Hand-over after the visit to the university clean room.

They and several teaching labs like them want a benchtop mask aligner, worked by hand. The operator lines up a wafer under a mask through a microscope and prints the mask 1:1 into the resist with UV. We reckon on 40 machines a year. They can pay about 30,000 euros, so parts and labour should stay under 14,000.

**Given sizes**
- Masks: 5-inch, 126.6 mm square, 2.3 thick.
- Wafers: 100 mm, 0.525 thick, with a 32.5 flat.
- Supplies: 230 V, house vacuum of -60 to -85 kPa, air at 4 bar, both in 6 mm hose.

**Work**
- 3 µm lines, with layers matched within 5 µm.
- Exposed to within 5 mm of the wafer's edge.
- Alignment of at least ±4 mm both ways and ±4°.
- Two marks seen at once, 45 to 70 mm apart, the pair up to 8 mm off centre.
- Gentle contact, under 20 N, and tight contact for the finest lines.
- 365 nm, at least 15 mW/cm². It stands idle for days and must be ready within a minute.
- Twelve wafers an hour, loaded with tweezers. Masks are changed without tools.

**Place**
- A bench 800 wide and 750 deep under a flow hood, 950 clear, with everything that swings or pulls out included. The bench carries 100 kg.
- Wiped daily with isopropanol. No oil or grease at the level of mask and wafer.
- A power cut must not drop a mask or wafer.
- No UV may reach the operator's eyes.

**Our side**
We have milling, turning, sheet metal, welding, printing and an assembly room. Outside we can get castings, forgings, mouldings, extrusions, stampings, gears, springs, grinding, heat treatment, coatings, circuit boards and catalogue optics.

**Design reasoning**

**Only the gap between mask and wafer is accurate**

The 5 µm are counted between mask and wafer. The microscope sees both marks at once, and the beam is parallel and wider than the wafer, so neither has to return to the micron. I therefore put the accuracy into one stage that holds both mask and wafer. The microscope and lamp above it can be ordinary work.

Both need the place over the stage in turn. On a straight slide, a microscope about 210 wide over its knobs and a head of 188 stand 200 apart and sweep about 600. That fits the bench, but it needs long rails on a portal, with legs where the stage's knobs should be. A turret needs one column and two standard 6010 bearings, and leaves the front and sides of the stage free, so the cost aim decides for it. Beam and microscope sit 90° apart, at radii of 220 and 215. With the stage fully back, that leaves 37 mm before the column for hoses. The microscope, at an estimated 5 kg, loads the pivot with 5 × 9.81 × 0.215 = 10.5 N m. The head, at right angles, adds less than that. Over bearing centres 104 apart, each bearing takes under 150 N sideways, and the pair carries some 200 N of weight, which is little against a 6010's static rating of about 16 kN. Small hydraulic absorbers catch the swing.

**A long light path under a low hood**

A mercury lamp needs minutes to warm up, so the source is nine 365 nm LEDs. Fly-eye plates even out the light: each 5 mm cell, with a focal length of 22, is spread by a 500 mm collimator to 5 × 500 / 22 = 114 mm square. At 15 mW/cm² that is 130 cm² × 0.015 = 2 W of UV, from LEDs that take about 18 W.

From LEDs to collimator the path is 623 mm. Stood upright over the stage, with heat sink and fan on top, it would reach about 1,070. Two mirrors fold it into the turret's tower and out along a hood, and the top is at 851.

**Aligning by hand**

From the bottom up, the stage has two scanning slides, ±10 and ±15, that carry mask and wafer together to bring the marks under the objectives. Inside the housing, two more slides of ±5 and a rotor of ±5° move the wafer alone. All four slides run on bought crossed-roller ways with one preloaded rail. Motors would cost more and add nothing: a 30 mm micrometer thimble moves 94 mm at its rim for 0.5 mm of travel, so 1 µm is 0.19 mm under the finger.

The two objectives slide from 40 to 80 apart, and each has its own fine focus. The trinocular head is bought.

**Bringing the wafer up**

An M6 screw straight under the chuck would give 1 mm a turn and put the knob underneath. I push a 1:4 wedge with it instead: 0.25 mm a turn, or 2.5 µm for each of the knob's 100 divisions. Lowering the chuck 4 mm for the tweezers would take 16 turns, and 16 back, for every wafer, so a lever with a 20 mm crank slides wedge and screw together by 16 mm, which is 4 mm of lift. It clicks in at ejection, loading, separation (0.05 below contact) and contact. Contact lies at the crank's dead centre, where an error of 1° is 20 × (1 - cos 1°) / 4, under 1 µm.

The wafer must also lie parallel to the mask. Three levelling screws would need setting again for each kind of wafer. I give the chuck a ball of radius 28 in a 90° cone, with its centre in the chuck's face, so that tilting hardly shifts the wafer. The chuck weighs about 10 N over a seat of 1,230 mm², so some 8 kPa of air floats it. Vacuum of 60 kPa then locks it with 74 N.

A spring in the lift sets the contact force: 12 mm × 1.8 N/mm = 22 N, less 13 N for chuck and piston, leaves about 9 N. At the end of its 2.5 mm stroke it is about 13 N. For tight contact, a silicone lip round the wafer seals against the mask, and a separate vacuum line with its own bleed valve and gauge pulls the two together.

**A drawer that runs dry**

The mask hangs under a holder that pulls out 150 mm. A single slide 150 long would then have nothing left in its groove. The drawer is telescopic, 75 + 75, and keeps at least 75 engaged in each stage. Its runner and guides are hard anodised aluminium, the runner sealed with PTFE, and take no grease. Every greased slide of the stage lies below the wafer. A sprung pin presses on the drawer's side with about 30 N, however hard its screw is turned, and friction keeps the drawer home. Whether it also keeps the holder from rising in its grooves under the contact force has to be tested with the overlay; if not, the holder needs a clamp from above.

Four valves switch mask, wafer, ball and contact vacuum. The first three are open to vacuum without current, so a power cut leaves mask and wafer held.

**Forty a year**

No large mould pays at this number. The base is grey iron from a foam pattern. As a solid slab it would weigh 410 × 660 × 36 mm × 7.2 g/cm³ = 70 kg; with a 10 mm skin and ribs it comes to about 33. The column is sand cast in A356 round one core. The stage housing is cut from 180 × 180 × 10 box section, which saves hollowing a block.

The stage's slides, the optical mounts and the head's frame are milled from 6061 and anodised, black near the light. Rails and their shoulders get beds cut in one set-up. Pieces that roll or rub at the micron are hardened and ground: the wedge in O1, lift piston and theta sleeve in 440C. The chuck is 316L with a lapped top. The lift's bushes are bronze. Covers are 5052 sheet, laser-cut, folded and powder coated; the control box is steel sheet. Only the seal is moulded, in a simple two-part press mould. Micrometers, ways, bearings, indicator, lenses, valves, gauges, timer and power supply are bought.

**Order of assembly**

Column, feet and decks go on the base, then the riser. The slides are laid from the bottom up, each screwed from above. Lift, lever and rotor follow, then the housing over them, piston, chuck and drawer. Next come pivot and stops, the microscope on its arm, the head's frame with its cables, mirrors, illuminator and covers. The control box is wired as two halves and joined through its open end.

**Against the brief**

- Mask and wafer: met; the nest is 127.4 square, and the chuck's pins suit a flat √(50² - 16.25²) = 47.3 from the centre.
- Exposed edge: met on a centred wafer, where the 94 opening leaves 3 mm dark; missed on one side once alignment shifts the wafer more than 2 mm. The opening must grow to 105, since the slides reach ±5 and 2 × (45 + 5 × √2) = 104.1, and the mask's bow in tight contact be tested with it.
- 3 µm lines and 5 µm overlay: to be tested.
- Alignment: met, ±5 mm and ±5° where ±4 and ±4° are asked.
- Marks: met, 40 to 80 apart for the 45 to 70 asked. The microscope stands 5 mm nearer the column than the beam, which takes 5 of the 15 mm of scan on one side, so pairs up to 10 mm off centre, against 8, are reached either way.
- Gentle contact: met by calculation, 9 to 13 N against 20. Tight contact: to be tested.
- Light: estimated at 20 mW/cm², to be tested. Ready within a minute: met, as LEDs need no warm-up.
- Twelve wafers an hour: about 15 expected, to be tested. Masks without tools: missed. Drawer and latch work by hand, but the clamp at the mask's edge has an M3 socket screw and needs a key. A knurled thumb screw must take its place.
- Bench: met. The eyepieces swing to 372 from the column's axis, so the width is about 700 of 800; from the open drawer to the hoses it is about 670 of 750 deep; the height is 851 of 950.
- Mass: estimated at 80 kg of the 100 allowed, to be weighed.
- No grease at wafer level: met. Isopropanol: met for the stainless and anodised faces; the paint, the blackened steel and the gauges' acrylic windows have to be tested.
- Supplies: met, 230 V and a 6 mm push fitting each for vacuum and air.
- Power cut: met while the house vacuum stands. If its pump stops too, the clamp and a ledge opposite still reach about 3 and 2 mm under the mask, and the wafer lies on the chuck.
- UV: missed. Relay and transistor can each cut the LEDs, they burn only with the head over the stage, and three covers have interlocks. But 59 mm stay open between the outlet rim and the mask holder, and a chrome mask reflects. An opaque skirt must close that gap without resting on the holder, where it could shift the aligned mask, and a switch must keep the LEDs dark until it is down; lowering and raising it costs two more moves per wafer. Without it the lab needs goggles, and stray light must be measured either way.
- Cost: not costed. Hand drives, the turret, standard bearings and the bought viewing head serve it, but parts and labour must be added up against the 14,000 euros before release.

Three more weak spots stay open. Nothing checks that the scanning slides are back in their centre detents before exposure; a switch at each detent must join the interlocks. The separation gap is 50 µm less whatever the knob was set past contact, so it depends on the operator; the manual must have the lift indicator zeroed at contact and the gap read from it at separation. The scan lock's brass pad wears and has to be set again with a feeler gauge; how often, a wear test must show.

The model below still lacks the wider opening, the thumb screw, the skirt and the detents' switches. All four hold up its release.

design.py (build123d, millimetres) builds the pieces and their assembly, and ends with product, the parts list, where each made piece names the folder of its shop programs. Its other words: bodies: what moves as one, the first standing still; joins: how the copies of a body hold; joints: a tree, each at 0 in the pose drawn; after: joints that move first; stops: copies that meet at the end of a range; loops: pins that close a linkage; couples: gears, screws, belts and cables; followers: pushed along until they touch; springs: their two ends; cables: drawn only; order: each copy with the way it comes from, and how far; show: about six seconds of the product at work; along: threaded on before the wire is fixed; limbs: a latch, tab or flap that bends as part of its piece; yearly: how many are made in a year; spec: the ratings, loads, sizes and flows of such a product; turn: leaves its place by turning; drives: what moves each axis; tools: tool points with their payload; harnesses: wires and cables with their ends, holds and runs, cut to length; tolerances: datums, sizes and fits that matter, by piece. Part 1 of 8:

FILE: design.py
"""Benchtop UV-LED mask aligner for 5-inch masks and 100 mm wafers.

The turret's axis is x = y = 0 and the operator sits at -x. Microscope and exposure head stand
90 degrees apart on the turret; as drawn, the microscope is over the stage.
"""
from functools import cache
from math import acos, atan, copysign, cos, degrees, hypot, pi, radians, sin, sqrt, tan

from build123d import *


UP, DOWN, FRONT, REAR, NEAR, FAR = (0, 0, 1), (0, 0, -1), (-1, 0, 0), (1, 0, 0), (0, -1, 0), (0, 1, 0)
CUT = Mode.SUBTRACT
PITCH = {2: 0.4, 3: 0.5, 4: 0.7, 5: 0.8, 6: 1, 8: 1.25, 10: 1.5, 12: 1.75}
CLEARANCE = {3: 3.4, 4: 4.5, 5: 5.5, 6: 6.6, 8: 9}
COUNTERBORE = {3: 6.5, 4: 8, 5: 9.5, 6: 11, 8: 15}
RELIEF = {5: 1.3, 6: 1.6, 12: 2.5, 22: 1.5, 25.4: 1.6}  # width of the groove in which a thread ends
CAP_HEAD, M4_NUT, WAVE_WASHER_T = {2: 3.8, 3: 5.5, 4: 7, 5: 8.5, 6: 10, 8: 13}, 3.2, 0.5
DOWEL_SEAT, IRON_DOWEL_SEAT, DOWEL_DEPTH, DOWEL_ROOM = {3: 2.98, 4: 3.98, 6: 5.98, 8: 7.98}, 5.99, 12, 10


def at(point, way=UP, across=None):
    """A place whose z points along way, and whose x along across."""
    return Location(Plane(point, x_dir=across, z_dir=way))


def both(size, middle=0):
    return middle - size, middle + size


def grid(xs, ys, zs, way=UP):
    xs, ys, zs = (v if isinstance(v, (tuple, list)) else (v,) for v in (xs, ys, zs))
    return [at((x, y, z), way) for x in xs for y in ys for z in zs]


def polar(radius, angle):
    return radius * cos(radians(angle)), radius * sin(radians(angle))


def circle(radius, angles, z, way=UP):
    return [at((*polar(radius, angle), z), way) for angle in angles]


def spots(points, z, way=UP):
    return [at((x, y, z), way) for x, y in points]


def on(frame, places):
    return [frame * place for place in places]


def lifted(places, z):
    return [place * Pos(0, 0, z) for place in places]


# ---- Base
BASE_X, BASE_HALF, BASE_Z, BASE_H, BASE_R = (-330, 80), 330, 36, 36, 5
COLUMN_SCREW_SUNK, RISER_THREAD = 14, 13
BASE_SKIN, BASE_RIM, BASE_RIB = 10, 12, 10
BASE_RIB_X, BASE_RIB_Y = (-220, -100), (-200, -63, 63, 200)
PAD_HALF, DECK_T, MAT_T, EDGE_R = 75, 3, 1.5, 2
DECK_Z = BASE_Z + BASE_H + DECK_T
DECK_Y, DECK_HALF = -202.5, 126.5
MAT_X, MAT_SCREW_X, MAT_SCREW_Y = (-327, -124), both(28, -224), -220
FOOT_X, FOOT_Y, FOOT_D, FOOT_PAD_T, FOOT_NUT_T = (-290, 40), both(290), 44, 3, 6

# ---- Stage
SWING, SWING_R = 90, 220
SCAN_X, SCAN_Y, ALIGN, THETA, LIFT, TILT, DRAW = 15, 10, 5, 5, 6, 1, 150  # travels
OVERTRAVEL = 1  # of the lift, beyond the contact of a standard wafer
SEPARATION, LOADING, EJECTION = 0.05, 2, 4  # the contact lever clicks in with the chuck so far below contact, and is drawn at LOADING
LIFT_SPAN = (LOADING + OVERTRAVEL - LIFT, LOADING + OVERTRAVEL)
STAGE_X = -SWING_R - SCAN_X
WAY_L, WAY_H, WAY_HALF, WAY_GAP, WAY_HOLE = 100, 8, 9, 0.7, 5.5  # crossed-roller way, size 3: 18 x 8, its holes 3.5 from each rail's back
WAY_SCREWS, WAY_SUNK, WAY_GRIP = (-37.5, -12.5, 12.5, 37.5), 3.1, 3.8
SCAN_WAY_Y = -5  # the lowest ways lie off centre, and leave their shoulder to the Y clamp
SCAN_WAY_SCREWS = [SCAN_WAY_Y + y for y in WAY_SCREWS]
PRELOAD_L, PRELOAD_GAP = 8, 0.3
SCAN_TRACK, FINE_TRACK = 60, 30  # roller lines from the middle
SCAN_RELIEF = both(WAY_L / 2 + SCAN_X + 5)  # the stage floor clears the saddle's rails over the whole scan
RISER_L, RISER_H, RISER_LAND = 220, 34, 3
RISER_SCREW_X, RISER_SCREW_Y, RISER_SCREW_SUNK = both(78), both(63), 10
RISER_DOWELS = tuple(zip(both(55), RISER_SCREW_Y))
SADDLE_Z, SADDLE_L, SADDLE_H = 113, 172, 23
SCAN_LOCK = (58, 4)  # y and height of the Y clamp
PLUNGER_BALL, PLUNGER_L, PLUNGER_LIP, DIMPLE = 2.5, 9, 0.45, 1  # M4 ball plunger
DIMPLE_SEAT = PLUNGER_BALL / sqrt(2) - DIMPLE  # from a dimpled face to the centre of the ball that rests in it
DIMPLE_LIFT = PLUNGER_BALL / 2 - DIMPLE_SEAT
Y_DETENT, X_DETENT = (0, 40), (55, 80)  # they click in where the mask lies in the middle of the beam
STAGE_L, STAGE_W, STAGE_BORE = 176, 180, 160
FLOOR_Z, FLOOR_RIM, FLOOR_T, FLOOR_LAND = 137, 5, 8, 10
X_SLIDE_Z, X_SLIDE_H, X_SLIDE_Y, SLIDE_L = FLOOR_Z + FLOOR_LAND, 16, (-65, 54), 104
Y_WAY_Z = X_SLIDE_Z + X_SLIDE_H + 1
Y_SLIDE_Z, Y_SLIDE_H, Y_SLIDE_Y = Y_WAY_Z + 1, 15, (-60, 72)
ANVIL_T, ANVIL_W, X_ANVIL, Y_ANVIL, X_ANVIL_H, Y_ANVIL_H = 8, 12, -40, -51, 11, 24
X_RELIEF, Y_RELIEF = 11, 9
SLIDE_SPRING_L = 44
SLIDE_COIL = dict(outer=8, wire=1, active_coils=22, free_length=62, fitted_length=SLIDE_SPRING_L)
MICROMETER_Z, MICROMETER_REACH, MICROMETER_STEM, MICROMETER_PITCH = 154, 28, 10, 0.5
X_MICROMETER = X_ANVIL - ANVIL_T / 2 - MICROMETER_REACH
Y_MICROMETER = Y_ANVIL - ANVIL_T / 2 - MICROMETER_REACH
Y_NOSE = 12
Y_STEM_SCREW = at((Y_NOSE, Y_MICROMETER + MICROMETER_STEM / 2, MICROMETER_Z - X_SLIDE_Z), REAR)
POST_X, POST_H, POST_SCREW_Y = X_MICROMETER + MICROMETER_STEM / 2, 20, both(13)
LIFT_Z, LIFT_H, LIFT_HALF = Y_SLIDE_Z + Y_SLIDE_H, 41, 42
LIFT_SCREW_X, LIFT_SCREW_Y, LIFT_AXIS, LIFT_KNOB_Y = both(21), both(34), 7, 105
LIFT_SCREW_SUNK, LIFT_NECK, LIFT_TAIL, BUSH_D, NECK_BUSH_L, NECK_BUSH_SUNK, TAIL_BUSH_L = 11.5, 6.5, 4, 10, 9, 3, 6
BUSH_SEAT_D = BUSH_D + 0.04
LIFT_DIAL_R, LIFT_DIVISIONS, LIFT_TICK = 17.3, 100, 2
CLUTCH_WEB, CLUTCH_WASHER_T, CLUTCH_SPRING_L, CLUTCH_STUD = 7, 1, 8, 25
CLUTCH_COIL = dict(outer=9, wire=1.1, active_coils=3, free_length=12.5, fitted_length=CLUTCH_SPRING_L)
WEDGE_L, WEDGE_W, WEDGE_LOW, WEDGE_SLOPE, WEDGE_RUN_OUT, WEDGE_BORE = 32, 16, 11, 0.25, 4, 6.8
NUT_Y, NUT_L, NUT_W, NUT_H, NUT_FLOAT = 19, 8, 15, 11, 0.5
WEDGE_Y = LIFT_SPAN[0] / WEDGE_SLOPE - WEDGE_RUN_OUT
WEDGE_SPRING_L = LIFT_HALF - TAIL_BUSH_L + WEDGE_Y
WEDGE_COIL = dict(outer=8.4, wire=0.5, active_coils=9, free_length=40, fitted_length=WEDGE_SPRING_L)
# The lever's crank slides fork, lift screw and wedge as one; at contact it stands at dead centre
FORK_T, FORK_PLAY, FORK_X, FORK_GROOVE, FORK_SPAN = 10, 0.08, (-9, 17.5), 6, (-LOADING / WEDGE_SLOPE, (EJECTION - LOADING) / WEDGE_SLOPE)
FORK_Y = LIFT_HALF + 1 + FORK_T / 2 - FORK_SPAN[0]
CRANK, LEVER_L, LEVER_T, LEVER_RISE, LEVER_BORE, LEVER_FLANGE_T, LEVER_PIN_L = 20, 70, 6, 40, 8, 1.5, 16
LEVER_X, LEVER_Y, LEVER_Z, LEVER_STOP_R, CLICK_ANGLE = 28, FORK_Y + FORK_SPAN[0] + CRANK, 10, 12, 160
LEVER_FOOT_T, LEVER_SCREW_X, LEVER_SCREW_Y = 6, 46, (49, 66)
LEVER_CLICKS = {drop: degrees(acos(1 - drop / WEDGE_SLOPE / CRANK)) for drop in (0, SEPARATION, LOADING, EJECTION)}
TAPPET_D, TAPPET_DOME, TAPPET_COLLAR_T, TAPPET_STROKE, TAPPET_SPRING_L = 6, 8, 1.5, 2.5, 20
STEM_BORE, TAPPET_BUSH_L, TAPPET_FLANGE_D, TAPPET_FLANGE_T = 9, 9, 17, 1
TAPPET_COIL = dict(outer=8, wire=0.9, active_coils=10, free_length=32, fitted_length=TAPPET_SPRING_L)
TIP_Z = LIFT_Z + WEDGE_LOW - WEDGE_Y * WEDGE_SLOPE + TAPPET_DOME * (hypot(1, WEDGE_SLOPE) - 1)
THETA_BEARING_Z, THETA_BEARING_H, THETA_SEAT, THETA_JOURNAL, THETA_WAVE_H, BOND = (22, 34), 7, 37.02, 25, 2, 0.02  # two 6805 bearings
THETA_R, THETA_FINGER, THETA_Z, THETA_SPRING_L = 44, (36, 44), 45.5, 26
THETA_COIL = dict(outer=7.5, wire=0.8, active_coils=14, free_length=34, fitted_length=THETA_SPRING_L)
THETA_SCREW_Y, KEY_R, KEY_D, SPRING_PIN_SUNK = (24, 53), 27.5, 4, 5
SPRING_PIN = at((-THETA_R, THETA_FINGER[0], THETA_Z - LIFT_H), NEAR)
THETA_CLAMP, THETA_CLAMP_THREAD, THETA_HUB, THETA_EAR, THETA_SLIT = at((21, 7, THETA_Z - LIFT_H), FAR), 17, 28.5, 25, 1
LIFT_PIN_R, LIFT_PIN_L, LIFT_PIN_HOLE = 37, 40, 6  # pressed in to a gauge: 0.4 under the chuck's face at LOADING, 1.6 above it at EJECTION
PISTON_Z, STEM_D, SEAT_Z, SEAT_D, BALL_R = 199.5, 14, 233, 68, 28
CAGE_Z, CAGE_L, CAGE_BALL, CAGE_PRELOAD = 202.5, 24, 3, 0.01
SLEEVE_BORE = STEM_D + 2 * CAGE_BALL - CAGE_PRELOAD
CAGE_ROOM = (PISTON_Z - CAGE_Z, SEAT_Z - CAGE_Z - CAGE_L)  # the cage rolls half as far as the piston moves
SEAT_PORT_Z, SEAT_CONE, SEAT_RIM, TILT_GAP = SEAT_Z + 4.5, (17.5, 23), 27, 0.6
KEY_PLUNGER, KEY_PRESSED = at((12, -KEY_R, SEAT_Z + 4), REAR), 0.3
FINGER, FINGER_D, FINGER_L, FINGER_SUNK = at((0.5 - SEAT_D / 2, 0, SEAT_Z + 7), FRONT), 6, 40, 9
INDICATOR_X, INDICATOR_Z, INDICATOR_D, INDICATOR_BACK, INDICATOR_FACE, INDICATOR_ARCH = -60, 194, 44, 8, 18, (28, 220)
HOUSING_Z, HOUSING_H, HOUSING_R, LEDGE_H, NOTCH_X, NOTCH_TOP = FLOOR_Z + FLOOR_RIM, 124, 1.5, 11, 69, 59
LIFT_INDEX, ENGRAVED = (-32, -12), 0.15
HOUSING_PORTS = {"CONTACT": (-20, 39), "BALL": (0, 29), "WAFER": (20, 19)}  # y, z in the rear wall
BARB_L, ELBOW_L, ELBOW_H, UNION_L, HOSE_GRIP = 9, 10, 4.5, 12, 5  # M5 fittings for 4 mm hose
HOUSING_SCREWS = ((-84, -45), (-84, 60), (82, -84), (82, 84))
LOCK_POST, LOCK_POST_D, LOCK_HANDLE_Z = (-81, -83), 8, 196
LOCK_STRIP_X, LOCK_STRIP_Y, LOCK_STRIP_T, LOCK_ROOT_X, LOCK_BED, LOCK_BOW = (-85.5, -8), (-87.5, -70), 2, -28, 2.5, 0.5
LOCK_STRIP_SCREWS, LOCK_BEND, LOCK_BOSS_D, LOCK_TURN = grid((-23, -13), -75, 0, DOWN), 1, 10, (-135, 90)
LOCK_PAD, LOCK_PAD_L, LOCK_PAD_GAP, LOCK_PAD_BOSS = (-66, sum(LOCK_STRIP_Y) / 2), 5, 0.1, 8  # a self-locking brass screw, set on a feeler gauge through the floor, and set again as it wears
LOCK_STRIP_Z, LOCK_EYE, LOCK_SHOULDER = FLOOR_Z + LOCK_BED - LOCK_STRIP_T, LOCK_HANDLE_Z - FLOOR_Z - LOCK_BED, FLOOR_LAND - LOCK_BED + LOCK_BEND
RIM_GAP = 0.2  # the holder glides over the housing
HOLDER_Z, HOLDER_T, HOLDER_OPENING, HOLDER_CHAMFER = HOUSING_Z + HOUSING_H + RIM_GAP, 9, 94, 1.5
GUIDE_Y, GUIDE_NOSE, GUIDE_SCREW_X = 75, -96, both(62)
# The drawer is telescopic: its runner comes half the way out of the housing, and the holder's guides half the way out of the runner
MOUTH_HALF, GUIDE_PLAY, DRAW_STAGE = STAGE_BORE / 2 + 0.5, 0.1, DRAW / 2
RUNNER_Z, RUNNER_X, RUNNER_WEB, RUNNER_BAR, RUNNER_BAR_H = 240, (-84, 66), (76.5, 79.6), 8, 8
FLANGE_Y, FLANGE_Z, RUNNER_PLAY = (73, 83.9), (12.5, 18.4), 0.2  # of the runner; the play in its grooves leaves room for the coats
GUIDE_WEB, GUIDE_Z = (66.5, FLANGE_Y[0] - 0.2), RUNNER_Z + RUNNER_BAR_H + 0.5
GUIDE_STOP = (RUNNER_X[0] + RUNNER_BAR + DRAW_STAGE + CAP_HEAD[3] / 2, 69.6)
PULL_Z, DRAWER_FRONT_T, HOLDER_CLAMP_X, HOLDER_CLAMP_Z = 253.5, 3, 15, 262.3
CLAMP_SHANK, CLAMP_FLOOR, CLAMP_HEAD, CLAMP_PLUG_L, CLAMP_PIN_D, CLAMP_PIN_L, CLAMP_PIN_HEAD, CLAMP_SPRING_L = 8.5, 3.5, 22, 6, 2.5, 14, 1.5, 10
CLAMP_THREAD = (CLAMP_HEAD - CLAMP_PLUG_L - 2, CLAMP_HEAD)
CLAMP_COIL = dict(outer=6.2, wire=0.9, active_coils=6, free_length=14, fitted_length=CLAMP_SPRING_L)
LATCH_X, LATCH_Z, LATCH_PIN, LATCH_STROKE = -15, 246, 4, 4
MOUTH_Z, TRACK_HALF, TRACK_R = RUNNER_Z - 0.5 - HOUSING_Z, FLANGE_Y[1] + GUIDE_PLAY, 13
TRACK_Z = (RUNNER_Z + FLANGE_Z[0] - HOUSING_Z, RUNNER_Z + FLANGE_Z[1] + RUNNER_PLAY - HOUSING_Z)
MASK, MASK_T, NEST_DEPTH = 126.6, 2.3, 1
MASK_CLAMP, MASK_PLAY, MASK_PORT_X, MASK_GROOVE = (-71, -50), 0.15, -15, 59.5
MASK_LEDGE_X, MASK_LEDGE_LAP, MASK_LEDGE_T = (38, 60), 2, 1.2
MASK_Z = HOLDER_Z + NEST_DEPTH - MASK_T
WAFER_D, WAFER_T, WAFER_FLAT = 100, 0.525, 47.3  # 100 mm wafer, SEMI M1
BANK_D, BANK_H, BANK_SHANK, BANK_L = 2.5, 0.4, 1.5, 4  # two banking pins at the wafer's flat and one at its side, above the nose of its edge and below its face
BANK_PINS = (*[(WAFER_FLAT + BANK_D / 2, y) for y in both(12)], (0, (WAFER_D + BANK_D) / 2))
CHUCK_Z, CHUCK_D, CHUCK_T = MASK_Z - WAFER_T - LOADING, 120, 10
CHUCK_PIN, CHUCK_PIN_SUNK = at((0, 29.5, -CHUCK_T), DOWN), 6
SLOT_ROOT, SLOT_W = KEY_R - 3, 5
KEY_SLOT_X = (SLOT_W - KEY_D) / 2
RELIEF_R, RELIEF_DEPTH, RELIEF_L = 0.8, 0.3, 2.5  # undercut DIN 509 E, where a ground seat ends
GROOVE_R, GROOVE_W, GROOVE_DEPTH = (10, 20, 30, 44), 1.5, 0.5
WAFER_PORT_ANGLE, PORT_D = 45, 1.2
CHUCK_PORTS = (polar(GROOVE_R[-1], WAFER_PORT_ANGLE), (51.2, 0))  # wafer and contact vacuum
SEAL_R, SEAL_DEPTH, SEAL_W, SEAL_FOOT, SEAL_LIP_R, SEAL_LIP_T, SEAL_H = 53, 2.4, 1.5, 1.9, 57.2, 0.6, 3.4

# ---- Column and turret
COLUMN_L, COLUMN_W, COLUMN_H, COLUMN_WALL, COLUMN_ROOF = 160, 150, 252, 10, 24
COLUMN_TOP, COLUMN_R = DECK_Z + COLUMN_H, 3
COLUMN_FOOT, HATCH_W, HATCH_H, HATCH_R = 28, 80, 84, 10
COLUMN_SCREW_X, COLUMN_SCREW_Y, COLUMN_DOWELS = both(68), both(63), ((-50, -68), (50, 68))
HATCH_Z, HATCH_SCREW_X, HATCH_SCREW_Z, HATCH_GLAND, VIDEO_SOCKET = 80, both(52), both(48), (-20, -20), (12, -20)
PIVOT_H, PIVOT_D, PIVOT_FLANGE_D, PIVOT_FLANGE_T, PIVOT_SCREW_R, PIVOT_SCREW_SUNK = 120, 90, 116, 10, 51.5, 5.5
PIVOT_BEARING_H, PIVOT_SEAT, HATCH_T = 16, 79.98, 3  # two 6010 bearings
SQUARE, DIAGONAL, THIRDS = (0, 90, 180, 270), (45, 135, 225, 315), (90, 210, 330)
DISC_Z, DISC_D, DISC_T = COLUMN_TOP + 2, 148, 9
INDEX_R, DISC_WAIST, DETENT_ANGLE, SENSOR_ANGLE = 66, 54, -45, 200
DETENT_BALL, DETENT_DEPTH, DETENT_LEAD = 5, 2.1, 0.3  # the ball rests on its dimple's flank, and so holds the disc against the stop
STOP_R, STOP_Z, STOP_D, STOP_H, STOP_NUT_T, ABSORBER_L, ABSORBER_STROKE, ABSORBER_SPARE = 67, 8, 14, 11, 4, 41, 5.5, 0.5
STOP_LUG, STOP_SCREW, STOP_SCREW_SUNK, STOP_DOWELS = (22, 34), (-50, 50), 8.5, ((-36, 54), (-54, 36))
SENSOR_Z, SENSOR_L, FLAG_D, FLAG_H = COLUMN_TOP - 0.2, 34, 4, 1.5  # the disc is out of the sensor's reach; it sees the flag in the last 2 degrees
DETENT_Z = DISC_Z + DETENT_DEPTH - DETENT_LEAD - DETENT_BALL / 2 * sqrt(2)
SPINDLE_FLANGE_T, SPINDLE_BORE, SPINDLE_MOUTH_R, JOURNAL_D, JOURNAL_L = 8, 34, 3, 49.98, 17  # the load turns with the spindle, so the inner rings slide on
HUB_Z, HUB_D, HUB_FLAT, HUB_SCREW_R = DISC_Z + DISC_T + SPINDLE_FLANGE_T, 110, -40, 40

# ---- Exposure head
HEAD_W, TOWER_D, SHEET, BEND_R = 188, 178, 2, 2
BACK_LEG, HEAD_SCREW_SUNK, RIM_SCREW_SUNK = 30, 5, 8
HEAD_Z, HEAD_PLATE_T, HOOD_Z, CREASE_Z, TOWER_Z, TOWER_H = 421, 12, 362, 410, 553, 298
HOOD_FRONT, HOOD_KNEE = -312, -131
HOOD_BROW = HOOD_FRONT + TOWER_Z - CREASE_Z
FOLD_Z = 482  # height of the folded beam
SLOPE_OUT = (CREASE_Z - HOOD_FRONT - FOLD_Z - SWING_R) / sqrt(2)  # from the main mirror's face to the hood's slope
COVER_SPAN, COVER_T, COVER_SCREWS = (-87, 84), 3, (-78, 75)
CHEEK_X, CHEEK_T, CHEEK_TOP, CHEEK_BACK = both(82.5), 8, 580, TOWER_D / 2 - SHEET
CHEEK_FOOT_Y, CHEEK_TOE_Y, CHEEK_DECK_Y = (-110, -20, 70), (-290, -155), both(65)
REAR_H = TOWER_Z - HEAD_Z - 0.4
KNEE_SCREW_Z, REAR_SCREW_Z, TOWER_SCREW_Z = (378, 405), both(40, HEAD_Z + REAR_H / 2), (561, 573)
MIRROR_T, MIRROR_PLATE_T, MIRROR_SPRING_L = 4, 4, 10
MIRROR_COIL = dict(outer=7, wire=0.9, active_coils=5, free_length=13, fitted_length=MIRROR_SPRING_L)
MAIN_ADJUSTERS = ((CHEEK_X[1], -40), (CHEEK_X[1], 40), (CHEEK_X[0], 0))
FOLD_ADJUSTERS = ((48, -36), (48, 36), (-48, 0))
LOCK_OFFSET = 10  # beside each sprung adjuster a set screw pushes against it and locks it
MAIN_LOCKS, FOLD_LOCKS = ([(x, y - copysign(LOCK_OFFSET, y)) for x, y in adjusters] for adjusters in (MAIN_ADJUSTERS, FOLD_ADJUSTERS))
BRIDGE_T, BRIDGE_SCREWS = 8, both(24)
BRIDGE_FACE = -MIRROR_T - MIRROR_PLATE_T - MIRROR_SPRING_L
OUTLET_T, RIM_W, RIM_H, BEAM_D, LENS_D, LENS_SEAT, RIM_SCREWS = 5, 154, 23, 112, 120, 17, both(64)
OPTICS_Z, OPTICS_DECK_T, DECK_PORT, DECK_TIE_X = 588, 8, (55, 68), 30
TOWER_STAY = at((-HEAD_W / 2, -45, CHEEK_TOP + OPTICS_DECK_T / 2), FRONT)  # the screw that holds the tower's front down
TUBE_H, TUBE_SEAT, TUBE_FLANGE_T, TUBE_SCREW_R, OPTIC_D, OPTIC_T = 172, 42, 6, 37, 50, 6
TUBE_REGISTER, TUBE_FLAT, TUBE_FLAT_Z = 60, 30.2, (62, 127)
# The fly-eye plates stand one focal length apart; the collimator spreads each cell over 5 x 500 / 22 = 114 square
SHORT_SPACER, MIDDLE_SPACER, LONG_SPACER, APERTURE_T, CELL, CELLS, CELL_R = 4, 18, 41, 1, 5, 6, 10.5
FIELD_LENS_Z = OPTICS_Z + TUBE_SEAT
NOTCH_W, NOTCH_DEPTH, CLOCK_PIN_D, CLOCK_PIN_L, TUBE_R = 3.05, 2, 3, 8, 31  # a pin in each plate's notch keeps their cells in register
FLY_EYE_Z = [FIELD_LENS_Z + OPTIC_T + SHORT_SPACER + k * (OPTIC_T + MIDDLE_SPACER) for k in range(2)]
CONDENSER_Z = FLY_EYE_Z[1] + OPTIC_T + APERTURE_T + LONG_SPACER
SINK_Z, SINK_W, SINK_H, FAN_H, FAN_SCREWS = OPTICS_Z + TUBE_H, 86, 36, 25, both(35.75)  # 80 mm fan
BOARD_T, LED_BOARD_T, LED_SCREW_R, LED_PITCH, LED_NOTCH, THERMAL_PAD_T = 1.6, 0.8, 21, 10, (16, 8), 0.3
ARRAY_LEG, ARRAY_H, ARRAY_FLAT, LENSLET_R, LED_WASHER_T = 3.5, 5.5, 15.5, 4.8, 0.5
LED_GRID = (-LED_PITCH, 0, LED_PITCH)
PANEL_Z, PANEL_W, PANEL_H, PANEL_T, PANEL_SCREW_X, PANEL_SCREW_Y = 701, 115, 120, 3, both(52.5), both(55)
HEAD_BOARD, HEAD_BOARD_SCREWS, BOARD_SPACER = (34, 65), ((-33, -14), (33, -14), (-33, 14), (33, 14)), 5
DIMMERS, DIMMER_WEB, DIMMER_BUSH = ((-66, 45), (-66, 72)), 4, 10  # under the head plate, one for each viewing lamp
HEAD_CLIP, ARM_CLIPS, CLIP_REACH, CLIP_BORE, TIE_H = (-44, 50), ((-84, 9), (-60, 9)), 9, 5.5, 4
SWITCH_T, SWITCH_HOLES, SWITCH_LUGS, ROLLER_D, ROLLER_X, ROLLER_TOP = 6.4, both(4.75), (-8.2, 0.6, 7.9), 4.8, 7, 13.8  # roller-lever microswitch
SWITCH_TOP, LEVER_PIVOT, LEVER_SWING = 7.3, (-7.5, 6.3), (-2.9, 7)
HOOD_OPENING, BAFFLE_Z, FAN_W, TOWER_SHIFT = 65, 809, 80, 2.5
DISPLAY_CUT, DISPLAY_KNOB = (71, 39), (24, 5)

# ---- Microscope; its own frame lies between the objectives, on the bridge's underside
SCOPE_X, SCOPE_Z = -215, 349
SCOPE_FRONT, SCOPE_BACK, SCOPE_BACK_T = -39, 25, 6
SCOPE_HALF, SCOPE_EAVE, SCOPE_H, SCOPE_NECK, SCOPE_FLOOR = 85, 84, 141, 32, 6
SCOPE_SCREWS = ((-68, 3.5), (68, 3.5), (-14, 137), (14, 137))  # y, z
OBJECTIVE_Y, SPREAD, NOSE_H, CARRIER_H, CUBE, CLAMP_Y, CLAMP_Z = 20, 20, 25, 23, 16, 56, 21
LAMP_Z = SCOPE_FLOOR + CARRIER_H + CUBE / 2
# Each beam is folded outward through its tube lens, and back by a Porro prism, to form its image on the knife edge
PORRO, TUBE_LENS_D, MOUNT_X, MOUNT_Y, MOUNT_T, MOUNT_H, MOUNT_SEAT, MOUNT_SCREWS = 25, 15, 14, 48.5, 6, 37, 5, both(12)
BEAM_Z = LAMP_Z + CUBE
PORRO_Z, EDGE_Z = (BEAM_Z + k * PORRO / sqrt(8) for k in (1, 2))
MOUNT_SCREW_Z = [PORRO_Z + z for z in MOUNT_SCREWS]
SHELF_Z, TRAP_Z, SCOPE_CEILING = EDGE_Z - CUBE / 2, (22, 46), SCOPE_H - 9
TRIM, TRIM_D, TRIM_PITCH, TRIM_COLLAR, TRIM_THREAD, TRIM_SEAT, TRIM_L = 1, 24, 0.5, 4, 12, 17.6, 20  # each objective's own focus
TRIM_GROOVE, TRIM_CORD = (16, 18), 1.5
PRISM_H, PRISM_SCREW_X, PRISM_SCREW_Y, PRISM_SCREW_SUNK, PRISM_ROOM, PRISM_SEAM, VIEWER_X = 54, (-23, 15), both(25), 22, 36, 12, -15
VIEWER_H, PHOTO_X, PHOTO_H, PHOTO_SEAM, ADAPTER_H, CAMERA_H, CAMERA_JACK = 68, -7.5, 69, (6, 6.5), 34, 27, (-6, 0)
# The relay lens images the knife edge on the sensor, which lies 17.5 behind the C-mount; its cell screws 1.5 each way, which moves the image by 24
RELAY_F, RELAY_D, RELAY_T, RELAY_THREAD, RELAY_PITCH, RELAY_CELL_L, FLANGE_FOCUS, OFFSET_PATH = 50, 25, 5, 28, 1, 8.5, 17.5, 4.4
RELAY_THROW = SCOPE_H - EDGE_Z + PRISM_H + OFFSET_PATH + VIEWER_H + PHOTO_H + ADAPTER_H + FLANGE_FOCUS
RELAY_Z = EDGE_Z + (RELAY_THROW - sqrt(RELAY_THROW * (RELAY_THROW - 4 * RELAY_F)) - RELAY_T) / 2
EYE_ROOT, EYE_Y, EYE_ANGLE, EYE_TUBE_L = (-38.5, 48), both(35), 28, 84
FOCUS, FOCUS_X, FOCUS_Z, FOCUS_KNOB_Y = (-17, 12), -164, 378, 88
PARFOCAL = 45  # from the shoulder of an RMS objective to its focus
IN_FOCUS = MASK_Z + MASK_T / 3 + PARFOCAL + NOSE_H - SCOPE_Z
FOCUS_WASHER_T, FOCUS_FLOAT, FOCUS_SPRING_L = 1.6, 0.5, 10
FOCUS_COIL = dict(outer=12, wire=1.2, active_coils=3, free_length=15.5, fitted_length=FOCUS_SPRING_L)
RACK_MODULE, PINION_TEETH, PINION_W, RACK_TEETH, RACK_L, RACK_SCREWS = 0.5, 20, 16, 25, 60, both(25)
RACK_Z = FOCUS_Z + 2 * pi * RACK_MODULE
DOVETAIL_X, DOVETAIL_HALF, DOVETAIL_T, DOVETAIL_L, DOVETAIL_PLAY = SCOPE_X + SCOPE_BACK + SCOPE_BACK_T, 26, 10, 110, 0.04
DOVETAIL_SCREW_Y, DOVETAIL_SCREW_Z, FOCUS_STOP, FLANK = both(11), (72, 100), (7, 396), tan(radians(30))
GIB_T, GIB_SPAN, GIB_SEAT_Y = 3, (0.7, 9.7), 25.3
GIB_SEATS = grid(4.5, -GIB_SEAT_Y, (-20, 0, 20), NEAR)
ARM_Z, ARM_H, ARM_HALF, ARM_WEB, ARM_FLANGE_T, ARM_DOWEL_Z = 350, 56, 36, 14, 14, 383
ARM_SCREW_Y, ARM_SCREW_Z = both(27), both(11, ARM_DOWEL_Z)
BALANCE_X, BALANCE_SUNK, BALANCE_T, BALANCE_SCREWS = -148.5, 50, 8, [(DOVETAIL_T / 2, y) for y in both(18)]
BALANCE_SPRING_L = SCOPE_Z + DOVETAIL_L - ARM_Z - ARM_H + BALANCE_SUNK
BALANCE_COIL = dict(outer=12, wire=1.3, active_coils=45, free_length=172, fitted_length=BALANCE_SPRING_L)

# ---- Control box; its own frame lies on the deck, halfway along it
BOX_TOE, BOX_BROW, BOX_BACK, BOX_H, BOX_HALF, BOX_T = -119, -81, 78, 171, 125, 1.5
BOX_LEAN = degrees(atan((BOX_BROW - BOX_TOE) / BOX_H))
CHASSIS_SCREW_X, CHASSIS_SCREW_Y, SHELL_SCREW_Y, SHELL_SCREW_Z = (-85, 55), both(55), (-25, 95), 12
END_FLANGE, END_SCREW_Y, END_STUD_Z, END_SCREW_V, END_TAB = 14, -116, (40, 140), (45, 135), (25, 155)  # the near end comes off
CHASSIS_Y = (END_FLANGE + 0.5 - BOX_HALF, BOX_HALF - 6)
GAUGES, GAUGE_R, GAUGE_ANGLES, GAUGE_DEPTH = ((19, -49), (19, 51)), 26, (-30, 90, 210), 40
CONTACT_GAUGE, CONTACT_GAUGE_R = (58, 136), 20.5  # on the operator's face, over the bleed valve
MANIFOLD_X, MANIFOLD_Y, MANIFOLD_L, MANIFOLD_W, MANIFOLD_H = -38, 4, 136, 32, 28
MANIFOLD_SCREW_Y = (-63, -37, 37, 63)
VALVE_Y, VALVE_PORT, VALVE_H, VALVE_SCREWS = (-33, -11, 11, 33), 8, 30, ((2, -7.5), (2, 7.5))
GALLERY_D, GALLERY_Z, VENT_Z, OUTLET_Z, GAUGE_PORT_Y = (8, 7), 9.5, 7.5, 18.5, 54
TOP_TOGGLE = (-52, -83)
FRONT_TOGGLES = ((98, 41), (98, 84), (98, 127))  # across and up the sloped face
TIMER, MAINS_SWITCH, FUSE, EXPOSE, BLEED, STOP_BUTTON = (15, 85), (-95, 55), (-55, 55), (-40, 95), (56, 80), (-90, 125)
BOOT_BORE = 9.7  # the boot is stretched over the fuse holder's body of 10
SOCKET_Y, SOCKET_Z, SOCKET_SCREWS = -78, (48, 88, 128), both(11.5)
COUPLINGS = {"mains": 20, "head": 18, "pedal": 16}  # no plug goes onto another's socket
AIR_REGULATOR, BULKHEADS, EARTH_POST = (-14, 132), ((38, 140), (38, 67)), (26, 42)  # y, z on the back
HOSE_PORTS = {"MASK": (-88, 16), "CONTACT": (-103, 16), "BALL": (-88, 31), "WAFER": (-103, 31)}  # x, z on the far end
REGULATOR_PORTS, CHASSIS_STUD, RING_T = circle(9, THIRDS, -42, DOWN), (45, -95), 0.8
STANDOFF_H, SUPPLY, SUPPLY_SCREWS = 6, (-30, -34.5), ((-40, -69), (40, -69), (-40, 69), (40, 69))
CONTROL_BOARD, CONTROL_BOARD_SCREWS = (-30, 75), ((-45, -30), (45, -30), (-45, 30), (45, 30))
FILTER, AIR_FILTER, FILTER_SCREWS = (42, 70), (36, -35), ((0, -24), (0, 24))
STANDOFFS = [(x + u, y + v) for (x, y), holes in ((SUPPLY, SUPPLY_SCREWS), (CONTROL_BOARD, CONTROL_BOARD_SCREWS), (FILTER, FILTER_SCREWS), (AIR_FILTER, FILTER_SCREWS)) for u, v in holes]

# ---- Circuits: the four vacuum lines in the order of their valves, and each board's plugs with their nets
VACUUM_LINES = tuple(HOSE_PORTS)
CONTROL_PLUGS = {
    "J1": ("VH 2", "VIN", "0V"),
    "J2": ("XH 8", *[net for line in VACUUM_LINES for net in ("+24V_BOX", line)]),
    "J3": ("PH 8", *[net for line in VACUUM_LINES for net in (line, "0V")]),
    "J4": ("XH 7", "+24V_BOX", "0V", "EXPOSE", "READY", "START", "BUTTON", "0V"),
    "J5": ("XH 6", "0V", "EXPOSE", "READY", "PEDAL", "0V", "+24V"),
}
HEAD_PLUGS = {
    "J1": ("XH 5", "PE", "READY", "EXPOSE", "0V", "+24V"),
    "J2": ("XH 3", "SWUNG", "0V", "+24V_AUX"),
    "J3": ("PH 4", "+24V_AUX", "LAMP1", "+24V_AUX", "LAMP2"),
    "J4": ("PH 2", "+24V_AUX", "0V"),
    "J5": ("XH 4", "+24V", "0V", "DRIVE", "RETURN"),
    "J6": ("XH 2", "LED-", "LED+"),
    "J7": ("PH 6", "SWUNG", "SHUT1", "SHUT1", "SHUT2", "SHUT2", "READY"),
    "J8": ("PH 3", "DIM1", "0V", "DIM2"),
}
LED_PLUGS = {"J1": ("PH 2 side", "LED+", "LED-")}

# ---- Frames of the modules
RISER = Pos(-SWING_R, 0, 0)
STAGE = Pos(STAGE_X, 0, 0)
FOOT_HOLES, COLUMN_HOLES = grid(FOOT_X, FOOT_Y, BASE_H), grid(COLUMN_SCREW_X, COLUMN_SCREW_Y, 0, DOWN)
RISER_HOLES = on(RISER, grid(RISER_SCREW_X, RISER_SCREW_Y, BASE_H + DECK_T))
BASE_DOWELS = spots(COLUMN_DOWELS, BASE_H + DECK_T) + on(RISER, spots(RISER_DOWELS, BASE_H + DECK_T))
DECK_HOLES = grid(MAT_SCREW_X, both(MAT_SCREW_Y), BASE_H) + grid(CHASSIS_SCREW_X, [middle + y for middle in both(DECK_Y) for y in CHASSIS_SCREW_Y], BASE_H)
HATCH = at((0, COLUMN_W / 2, DECK_Z + HATCH_Z), FAR, FRONT)
STOPS = [at((0, STOP_R, COLUMN_TOP + STOP_Z), REAR, FAR), at((-STOP_R, 0, COLUMN_TOP + STOP_Z), NEAR, FRONT)]
DIMMER_SEATS = spots(DIMMERS, HEAD_Z, DOWN)
CLIPS = [*[at((*clip, ARM_Z + ARM_H), UP, NEAR) for clip in ARM_CLIPS], at((*HEAD_CLIP, HEAD_Z + HEAD_PLATE_T), UP, REAR)]
MAIN_MIRROR = Pos(0, -SWING_R, FOLD_Z) * Rot(45, 0, 0)
FOLD_MIRROR = Pos(0, 0, FOLD_Z) * Rot(45, 0, 0)
CHEEK_THREADS = [  # places, size, depth
    (grid(0, CHEEK_FOOT_Y, HEAD_Z + HEAD_PLATE_T, DOWN) + grid(0, CHEEK_TOE_Y, HOOD_Z, DOWN) + grid(0, CHEEK_DECK_Y, CHEEK_TOP), 4, 10),
    (grid(0, HOOD_KNEE - SHEET, KNEE_SCREW_Z, FAR) + grid(0, CHEEK_BACK, REAR_SCREW_Z + TOWER_SCREW_Z, FAR), 3, 7),
    (on(MAIN_MIRROR, grid(0, COVER_SCREWS, SLOPE_OUT - SHEET)), 3, 8),
    (on(MAIN_MIRROR, grid(0, [s for _, s in MAIN_ADJUSTERS], MIRROR_T - MIRROR_SPRING_L)), 4, 9),
]
STAY_THREAD, BALANCE_THREADS = ([Pos(SHEET, 0, -CHEEK_TOP) * TOWER_STAY], 3, 7), (spots(BALANCE_SCREWS, DOVETAIL_L), 4, 10)
# Interlocks on the inner face of a cheek; each cover's screws draw it onto the roller, which lies along the switch's y
COVER_SWITCHES = {
    "slope": MAIN_MIRROR * at((-CHEEK_T / 2, 63.5, SLOPE_OUT - ROLLER_TOP), FRONT, NEAR),
    **{name: at((-CHEEK_T / 2, CHEEK_BACK - ROLLER_TOP, z), FRONT, UP) for name, z in (("rear", 539), ("tower", 564))},
}
SWITCH_THREADS = [place for switch in COVER_SWITCHES.values() for place in on(switch, grid(SWITCH_HOLES, 0, 0))]
WIRED_CHEEK = Pos(CHEEK_X[1], 0, 0)
PANEL = Pos(0, -TOWER_D / 2 + SHEET, PANEL_Z) * Rot(90, 0, 0)
DISPLAY = PANEL * Pos(0, 0, PANEL_T)
SCOPE = Pos(SCOPE_X, 0, SCOPE_Z)
VIEWER = SCOPE * Pos(VIEWER_X, 0, SCOPE_H + PRISM_H)
EYES = [Pos(EYE_ROOT[0], y, EYE_ROOT[1]) * Rot(0, EYE_ANGLE - 90, 0) * Rot(0, 0, a) for y, a in zip(EYE_Y, (0, 180))]
PHOTO_PORT = VIEWER * Pos(PHOTO_X, 0, VIEWER_H)
CAMERA = PHOTO_PORT * Pos(0, 0, PHOTO_H + ADAPTER_H)
BOX = Pos(0, DECK_Y, DECK_Z)
BOX_FRONT = Pos(BOX_TOE, 0, 0) * Rot(0, BOX_LEAN, 0) * at((0, 0, 0), FRONT, NEAR)
BOX_REAR = at((BOX_BACK, 0, 0), REAR, FAR)
BOX_TOP = Pos(0, 0, BOX_H)
SOCKETS = [BOX_REAR * Pos(SOCKET_Y, z) for z in SOCKET_Z]
DIALS, CONTACT_DIAL = [BOX_TOP * Pos(x, y) for x, y in GAUGES], BOX_FRONT * Pos(*CONTACT_GAUGE)
GAUGE_HOLES = {radius: circle(radius + 6, GAUGE_ANGLES, 0) for radius in (GAUGE_R, CONTACT_GAUGE_R)}
GAUGE_SCREWS = [place for dial in DIALS for place in on(dial, GAUGE_HOLES[GAUGE_R])] + on(CONTACT_DIAL, GAUGE_HOLES[CONTACT_GAUGE_R])
TOGGLES = [BOX_FRONT * Pos(u, v) for u, v in FRONT_TOGGLES] + [BOX_TOP * Pos(*TOP_TOGGLE)]
SHELL_SCREWS = [BOX_FRONT * Pos(-y, SHELL_SCREW_Z) for y in SHELL_SCREW_Y] + [BOX_REAR * Pos(y, SHELL_SCREW_Z) for y in SHELL_SCREW_Y]
END_STUDS, END_SCREWS = [BOX_REAR * Pos(END_SCREW_Y, z) for z in END_STUD_Z], [BOX_FRONT * Pos(-END_SCREW_Y, v) for v in END_SCREW_V]
MANIFOLD = BOX * Pos(MANIFOLD_X, MANIFOLD_Y, BOX_H - BOX_T - MANIFOLD_H)
VALVES = on(MANIFOLD, grid(0, VALVE_Y, -VALVE_H))
GALLERY_ENDS = [at((-VALVE_PORT, MANIFOLD_L / 2, GALLERY_Z), FAR), at((-VALVE_PORT, -MANIFOLD_L / 2, GALLERY_Z), NEAR)]
OUTLETS, VENTS = grid(-MANIFOLD_W / 2, VALVE_Y, OUTLET_Z, FRONT), grid(MANIFOLD_W / 2, VALVE_Y, VENT_Z, REAR)
GAUGE_PORT, BLEED_PORT = at((-VALVE_PORT, GAUGE_PORT_Y, 0), DOWN), at((MANIFOLD_W / 2, VALVE_Y[1], OUTLET_Z), REAR)
CONTACT_PORT, RESTRICTOR = at((VALVE_PORT, -MANIFOLD_L / 2, OUTLET_Z), NEAR), at((-VALVE_PORT, VALVE_Y[1], 0), DOWN)
MANIFOLD_BARBS = on(MANIFOLD, OUTLETS + [GAUGE_PORT, VENTS[2], BLEED_PORT])
UNIONS = [BOX * at((x, BOX_HALF, z), FAR, REAR) for x, z in HOSE_PORTS.values()]
STAGE_BARBS = on(STAGE, [at((SEAT_D / 2 - 0.5, 0, SEAT_PORT_Z), REAR, FAR), at((MASK_PORT_X, STAGE_W / 2, HOLDER_Z + HOLDER_T / 2), FAR, REAR)])
CHUCK_ELBOWS = [STAGE * at((x, y, CHUCK_Z - CHUCK_T), DOWN, way) for (x, y), way in zip(CHUCK_PORTS, (REAR, NEAR))]
WALL_ELBOWS = [STAGE * at((x, y, HOUSING_Z + z), face, way) for x, face, ways in ((STAGE_BORE / 2, FRONT, (NEAR, UP, FAR)), (STAGE_L / 2, REAR, (FAR,) * 3)) for (y, z), way in zip(HOUSING_PORTS.values(), ways)]
EARTH_OUTSIDE, EARTH_INSIDE = BOX * BOX_REAR * Pos(*EARTH_POST), BOX * BOX_REAR * at((*EARTH_POST, -BOX_T), DOWN, REAR)
EARTH_CHASSIS = BOX * Pos(*CHASSIS_STUD, BOX_T)
# Self-adhesive mounts for cable ties; each bundle runs along its mount's x
TIES = {
    **{name: BOX * at((BOX_BACK - BOX_T, y, z), FRONT, FAR) for name, y, z in (("inlet", -30, 32), ("corner", 72, 32), ("sockets", -42, 98), ("rear", 62, 98))},
    **{name: BOX * at((x, BOX_HALF - BOX_T, z), NEAR, FRONT) for name, x, z in (("end", 35, 50), ("panel", -30, 80), ("side", 20, 100), ("feed", 0, 140))},
    **{name: BOX * BOX_FRONT * at((u, v, -BOX_T), DOWN, way) for name, u, v, way in (("upper", 80, 98, NEAR), ("lower", 55, 38, FRONT), ("toggles", 15, 38, FRONT), ("hoses", -19, 80, NEAR))},
    "column": at((COLUMN_WALL - COLUMN_L / 2, -22, 185), REAR, DOWN),
    **{name: at((x, 36, HEAD_Z + HEAD_PLATE_T), UP, FAR) for name, x in (("sensor", -4), ("lamps", 12))},
    **{name: WIRED_CHEEK * at((-CHEEK_T / 2, y, z), FRONT, way) for name, y, z, way in (("cheek", DECK_PORT[1], 510, UP), ("brow", -100, 538, FAR), ("span", -10, 538, FAR), ("drop", 36, 515, DOWN))},
    **{name: at((0, TUBE_FLAT, OPTICS_Z + z), FAR, UP) for name, z in zip(("low", "high"), TUBE_FLAT_Z)},
    "coax": at((-HEAD_W / 2, -65, 480), FRONT, (0, 1, -1)),
    "supply": BOX * at((0, -10, STANDOFF_H + 30), UP, FAR),
    "mains": BOX * at((-32, -70, STANDOFF_H + 30), UP, FRONT),
    "bond": BOX * at((65, -30, BOX_T), UP, NEAR),
    "dimmers": at((-44, 78, HEAD_Z + HEAD_PLATE_T), UP, REAR),
}
TOGGLE_PIVOT, TOGGLE_THROW = 2.5, 12
# Each way runs along its own x; its fixed rail lies on its -y side.
WAYS = [
    *[RISER * Pos(0, SCAN_WAY_Y) * Rot(0, 0, a) * Pos(0, SCAN_TRACK, DECK_Z + RISER_H + RISER_LAND) for a in (90, 270)],
    *[RISER * Rot(0, 0, a) * Pos(0, -SCAN_TRACK, FLOOR_Z - WAY_H) for a in (0, 180)],
    *[STAGE * Rot(0, 0, a) * Pos(0, FINE_TRACK, X_SLIDE_Z) for a in (0, 180)],
    *[STAGE * Rot(0, 0, a) * Pos(0, FINE_TRACK, Y_WAY_Z) for a in (90, 270)],
]

MOVING_WAYS = [Pos(-SCAN_X * (k in (2, 3)), 0, 0) * way * Rot(180, 0, 0) * Pos(0, 0, -WAY_H) for k, way in enumerate(WAYS)]
# One outer rail of each pair of ways is preloaded; its set screws enter by these places, through a wall so thick
PRELOADED = (MOVING_WAYS[1], WAYS[3], MOVING_WAYS[4], MOVING_WAYS[7])
PRELOAD_HOLES = [
    (grid(SADDLE_L / 2, SCAN_WAY_SCREWS, WAY_H / 2 - 1, REAR), SADDLE_L / 2 - SCAN_TRACK - WAY_HALF),
    (grid(WAY_SCREWS, STAGE_W / 2, FLOOR_Z - WAY_H / 2 - SADDLE_Z, FAR), STAGE_W / 2 - SCAN_TRACK - WAY_HALF),
    (grid(WAY_SCREWS, X_SLIDE_Y[1], WAY_H / 2, FAR), X_SLIDE_Y[1] - FINE_TRACK - WAY_HALF),
    (grid(SLIDE_L / 2, WAY_SCREWS, WAY_H / 2 - 1, REAR), SLIDE_L / 2 - FINE_TRACK - WAY_HALF),
]
MICROMETERS = on(STAGE, [
    at((X_MICROMETER, 0, MICROMETER_Z), REAR),
    at((0, Y_MICROMETER, MICROMETER_Z), FAR),
    at((-THETA_R, THETA_FINGER[1] + MICROMETER_REACH, LIFT_Z + THETA_Z), NEAR),
])
SLIDE_SPRINGS = on(STAGE, [at((X_ANVIL + ANVIL_T / 2, 0, X_SLIDE_Z + 4.5), REAR), at((0, Y_ANVIL + ANVIL_T / 2, Y_WAY_Z + 4.5), FAR)])
THETA_SPRING = STAGE * at((-THETA_R, THETA_FINGER[0], LIFT_Z + THETA_Z), NEAR)
LIFT_KNOB = STAGE * at((0, LIFT_KNOB_Y, LIFT_Z + LIFT_AXIS), FAR)
CLUTCH_SPRING = LIFT_KNOB * Pos(0, 0, CLUTCH_WEB + CLUTCH_WASHER_T)
LEVER_SEAT = STAGE * at((LEVER_X, LEVER_Y, LIFT_Z + LEVER_Z), REAR, FAR)
LEVER = LEVER_SEAT * Rot(0, 0, -LEVER_CLICKS[LOADING])
CRANK_PIN = LEVER * Pos(-CRANK, 0, -GUIDE_PLAY - LEVER_PIN_L)
LEVER_BUSH_L = LEVER_FLANGE_T + LEVER_T + 2 * GUIDE_PLAY
WEDGE_SPRING = STAGE * at((0, TAIL_BUSH_L - LIFT_HALF, LIFT_Z + LIFT_AXIS), FAR)
TAPPET_SPRING = STAGE * Pos(0, 0, PISTON_Z + TAPPET_BUSH_L + TAPPET_COLLAR_T)
LATCH = STAGE * at((LATCH_X, STAGE_W / 2, LATCH_Z), FAR)
HOLDER_CLAMP, CLAMP_PIN = (STAGE * at((HOLDER_CLAMP_X, y, HOLDER_CLAMP_Z), FAR) for y in (STAGE_W / 2, MOUTH_HALF - GUIDE_PLAY))
CLAMP_SPRING = CLAMP_PIN * Pos(0, 0, CLAMP_PIN_L + CLAMP_PIN_HEAD)
# Centres of the balls, where they stand out furthest: Y scan, X scan, key pin, contact lever
PLUNGERS = [
    RISER * Pos(*Y_DETENT, DECK_Z + RISER_H + RISER_LAND + WAY_H + 1 - DIMPLE_SEAT),
    RISER * Pos(*X_DETENT, FLOOR_Z - DIMPLE_SEAT),
    STAGE * at(((KEY_D + PLUNGER_BALL) / 2 - KEY_PRESSED, -KEY_R, KEY_PLUNGER.position.Z), FRONT),
    LEVER * Pos(*polar(CRANK, CLICK_ANGLE), -DIMPLE_SEAT),
]
CLOCK_PINS = grid(0, -TUBE_R, [z + OPTIC_T / 2 - OPTICS_Z for z in FLY_EYE_Z], NEAR)
BALANCE_SPRING = Pos(BALANCE_X, 0, ARM_Z + ARM_H - BALANCE_SUNK)


# ---- Features
def block(x, y, z, radius=0, mode=Mode.ADD, plane=Plane.XY):
    """A pad or pocket between the given limits, its upright corners rounded."""
    with BuildSketch(plane.offset(z[0])) as outline:
        with Locations(((x[0] + x[1]) / 2, (y[0] + y[1]) / 2)):
            if radius:
                RectangleRounded(x[1] - x[0], y[1] - y[0], radius)
            else:
                Rectangle(x[1] - x[0], y[1] - y[0])
    extrude(outline.sketch, z[1] - z[0], dir=plane.z_dir, mode=mode)


def outline(corners):
    """A face through corners (u, v) or (u, v, radius)."""
    with BuildSketch() as sketch:
        Polygon(*[corner[:2] for corner in corners], align=None)
        for u, v, radius in (corner for corner in corners if len(corner) == 3):
            fillet(sketch.vertices().sort_by_distance((u, v, 0))[0], radius)
    return sketch.sketch


def prism(corners, span, plane=Plane.XY, mode=Mode.ADD):
    extrude(plane.offset(span[0]) * outline(corners), span[1] - span[0], dir=plane.z_dir, mode=mode)


def turned(profile, mode=Mode.ADD):
    """Revolves corners (r, z) or (r, z, radius) about z."""
    revolve(Plane.XZ * outline(profile), Axis.Z, mode=mode)


def disc(d, z, centre=(0, 0), mode=Mode.ADD):
    with Locations((*centre, (z[0] + z[1]) / 2)):
        Cylinder(d / 2, z[1] - z[0], mode=mode)


def hexagon(flats, z, mode=Mode.ADD):
    prism([polar(flats / sqrt(3), 60 * k) for k in range(6)], z, mode=mode)


def drill(places, d, depth, mode=CUT):
    with Locations(*places):
        Cylinder(d / 2, depth, align=(Align.CENTER, Align.CENTER, Align.MAX), mode=mode)


def boss(places, d, depth):
    drill(places, d, depth, Mode.ADD)


def tap(places, size, depth):
    """Blind threads, with the tap drill three pitches deeper."""
    drill(places, size, depth)
    drill(places, round(size - PITCH[size], 1), depth + 3 * PITCH[size])


def counterbore(places, size, depth, sunk):
    drill(places, CLEARANCE[size], depth)
    drill(places, COUNTERBORE[size], sunk)


def countersink(places, size, depth):
    """For ISO 10642 heads."""
    drill(places, CLEARANCE[size], depth)
    with Locations(*places):
        Cone(size / 2, 1.12 * size, 0.62 * size, align=(Align.CENTER, Align.CENTER, Align.MAX), mode=CUT)


def dowel_seats(hole, slot):
    """Of two 6 mm dowels one finds a hole, the other a slot that points at it."""
    drill([hole], 6, DOWEL_ROOM)
    with BuildSketch(Plane(slot.position, x_dir=slot.position - hole.position, z_dir=Plane(slot).z_dir)) as seat:
        SlotOverall(8, 6.02)
    extrude(seat.sketch, -DOWEL_ROOM, mode=CUT)


def dimples(points, z, depth):
    """90 degree seats for detent balls, in a face that looks down."""
    with Locations(*spots(points, z + depth / 2)):
        Cone(depth, 0, depth, mode=CUT)


def preload_holes(level):
    """Threads of the set screws that press one rail of that pair of ways onto its rollers."""
    places, wall = PRELOAD_HOLES[level]
    drill(places, 3, wall)
    drill(places, CLEARANCE[3], wall - PRELOAD_L)


def ticks(radius, z, count, length, arc=360, start=0):
    """Engraved divisions on a face that looks up; every fifth is longer."""
    with BuildSketch(Plane.XY.offset(z)) as marks:
        for long in (True, False):
            reach = length * (1.6 if long else 1)
            with Locations(*[Rot(0, 0, start + arc * k / count) * Pos(radius - reach / 2, 0) for k in range(count + (arc < 360)) if (k % 5 == 0) == long]):
                Rectangle(reach, 2 * ENGRAVED)
    extrude(marks.sketch, -ENGRAVED, mode=CUT)


def dome(radius, z, sag):
    """A spherical cap that stands on the level z."""
    sphere = (radius ** 2 + sag ** 2) / (2 * sag)
    with BuildSketch(Plane.XZ) as cap:
        with BuildLine():
            Polyline((radius, z), (0, z), (0, z + sag))
            RadiusArc((0, z + sag), (radius, z), sphere)
        make_face()
    revolve(cap.sketch, Axis.Z)
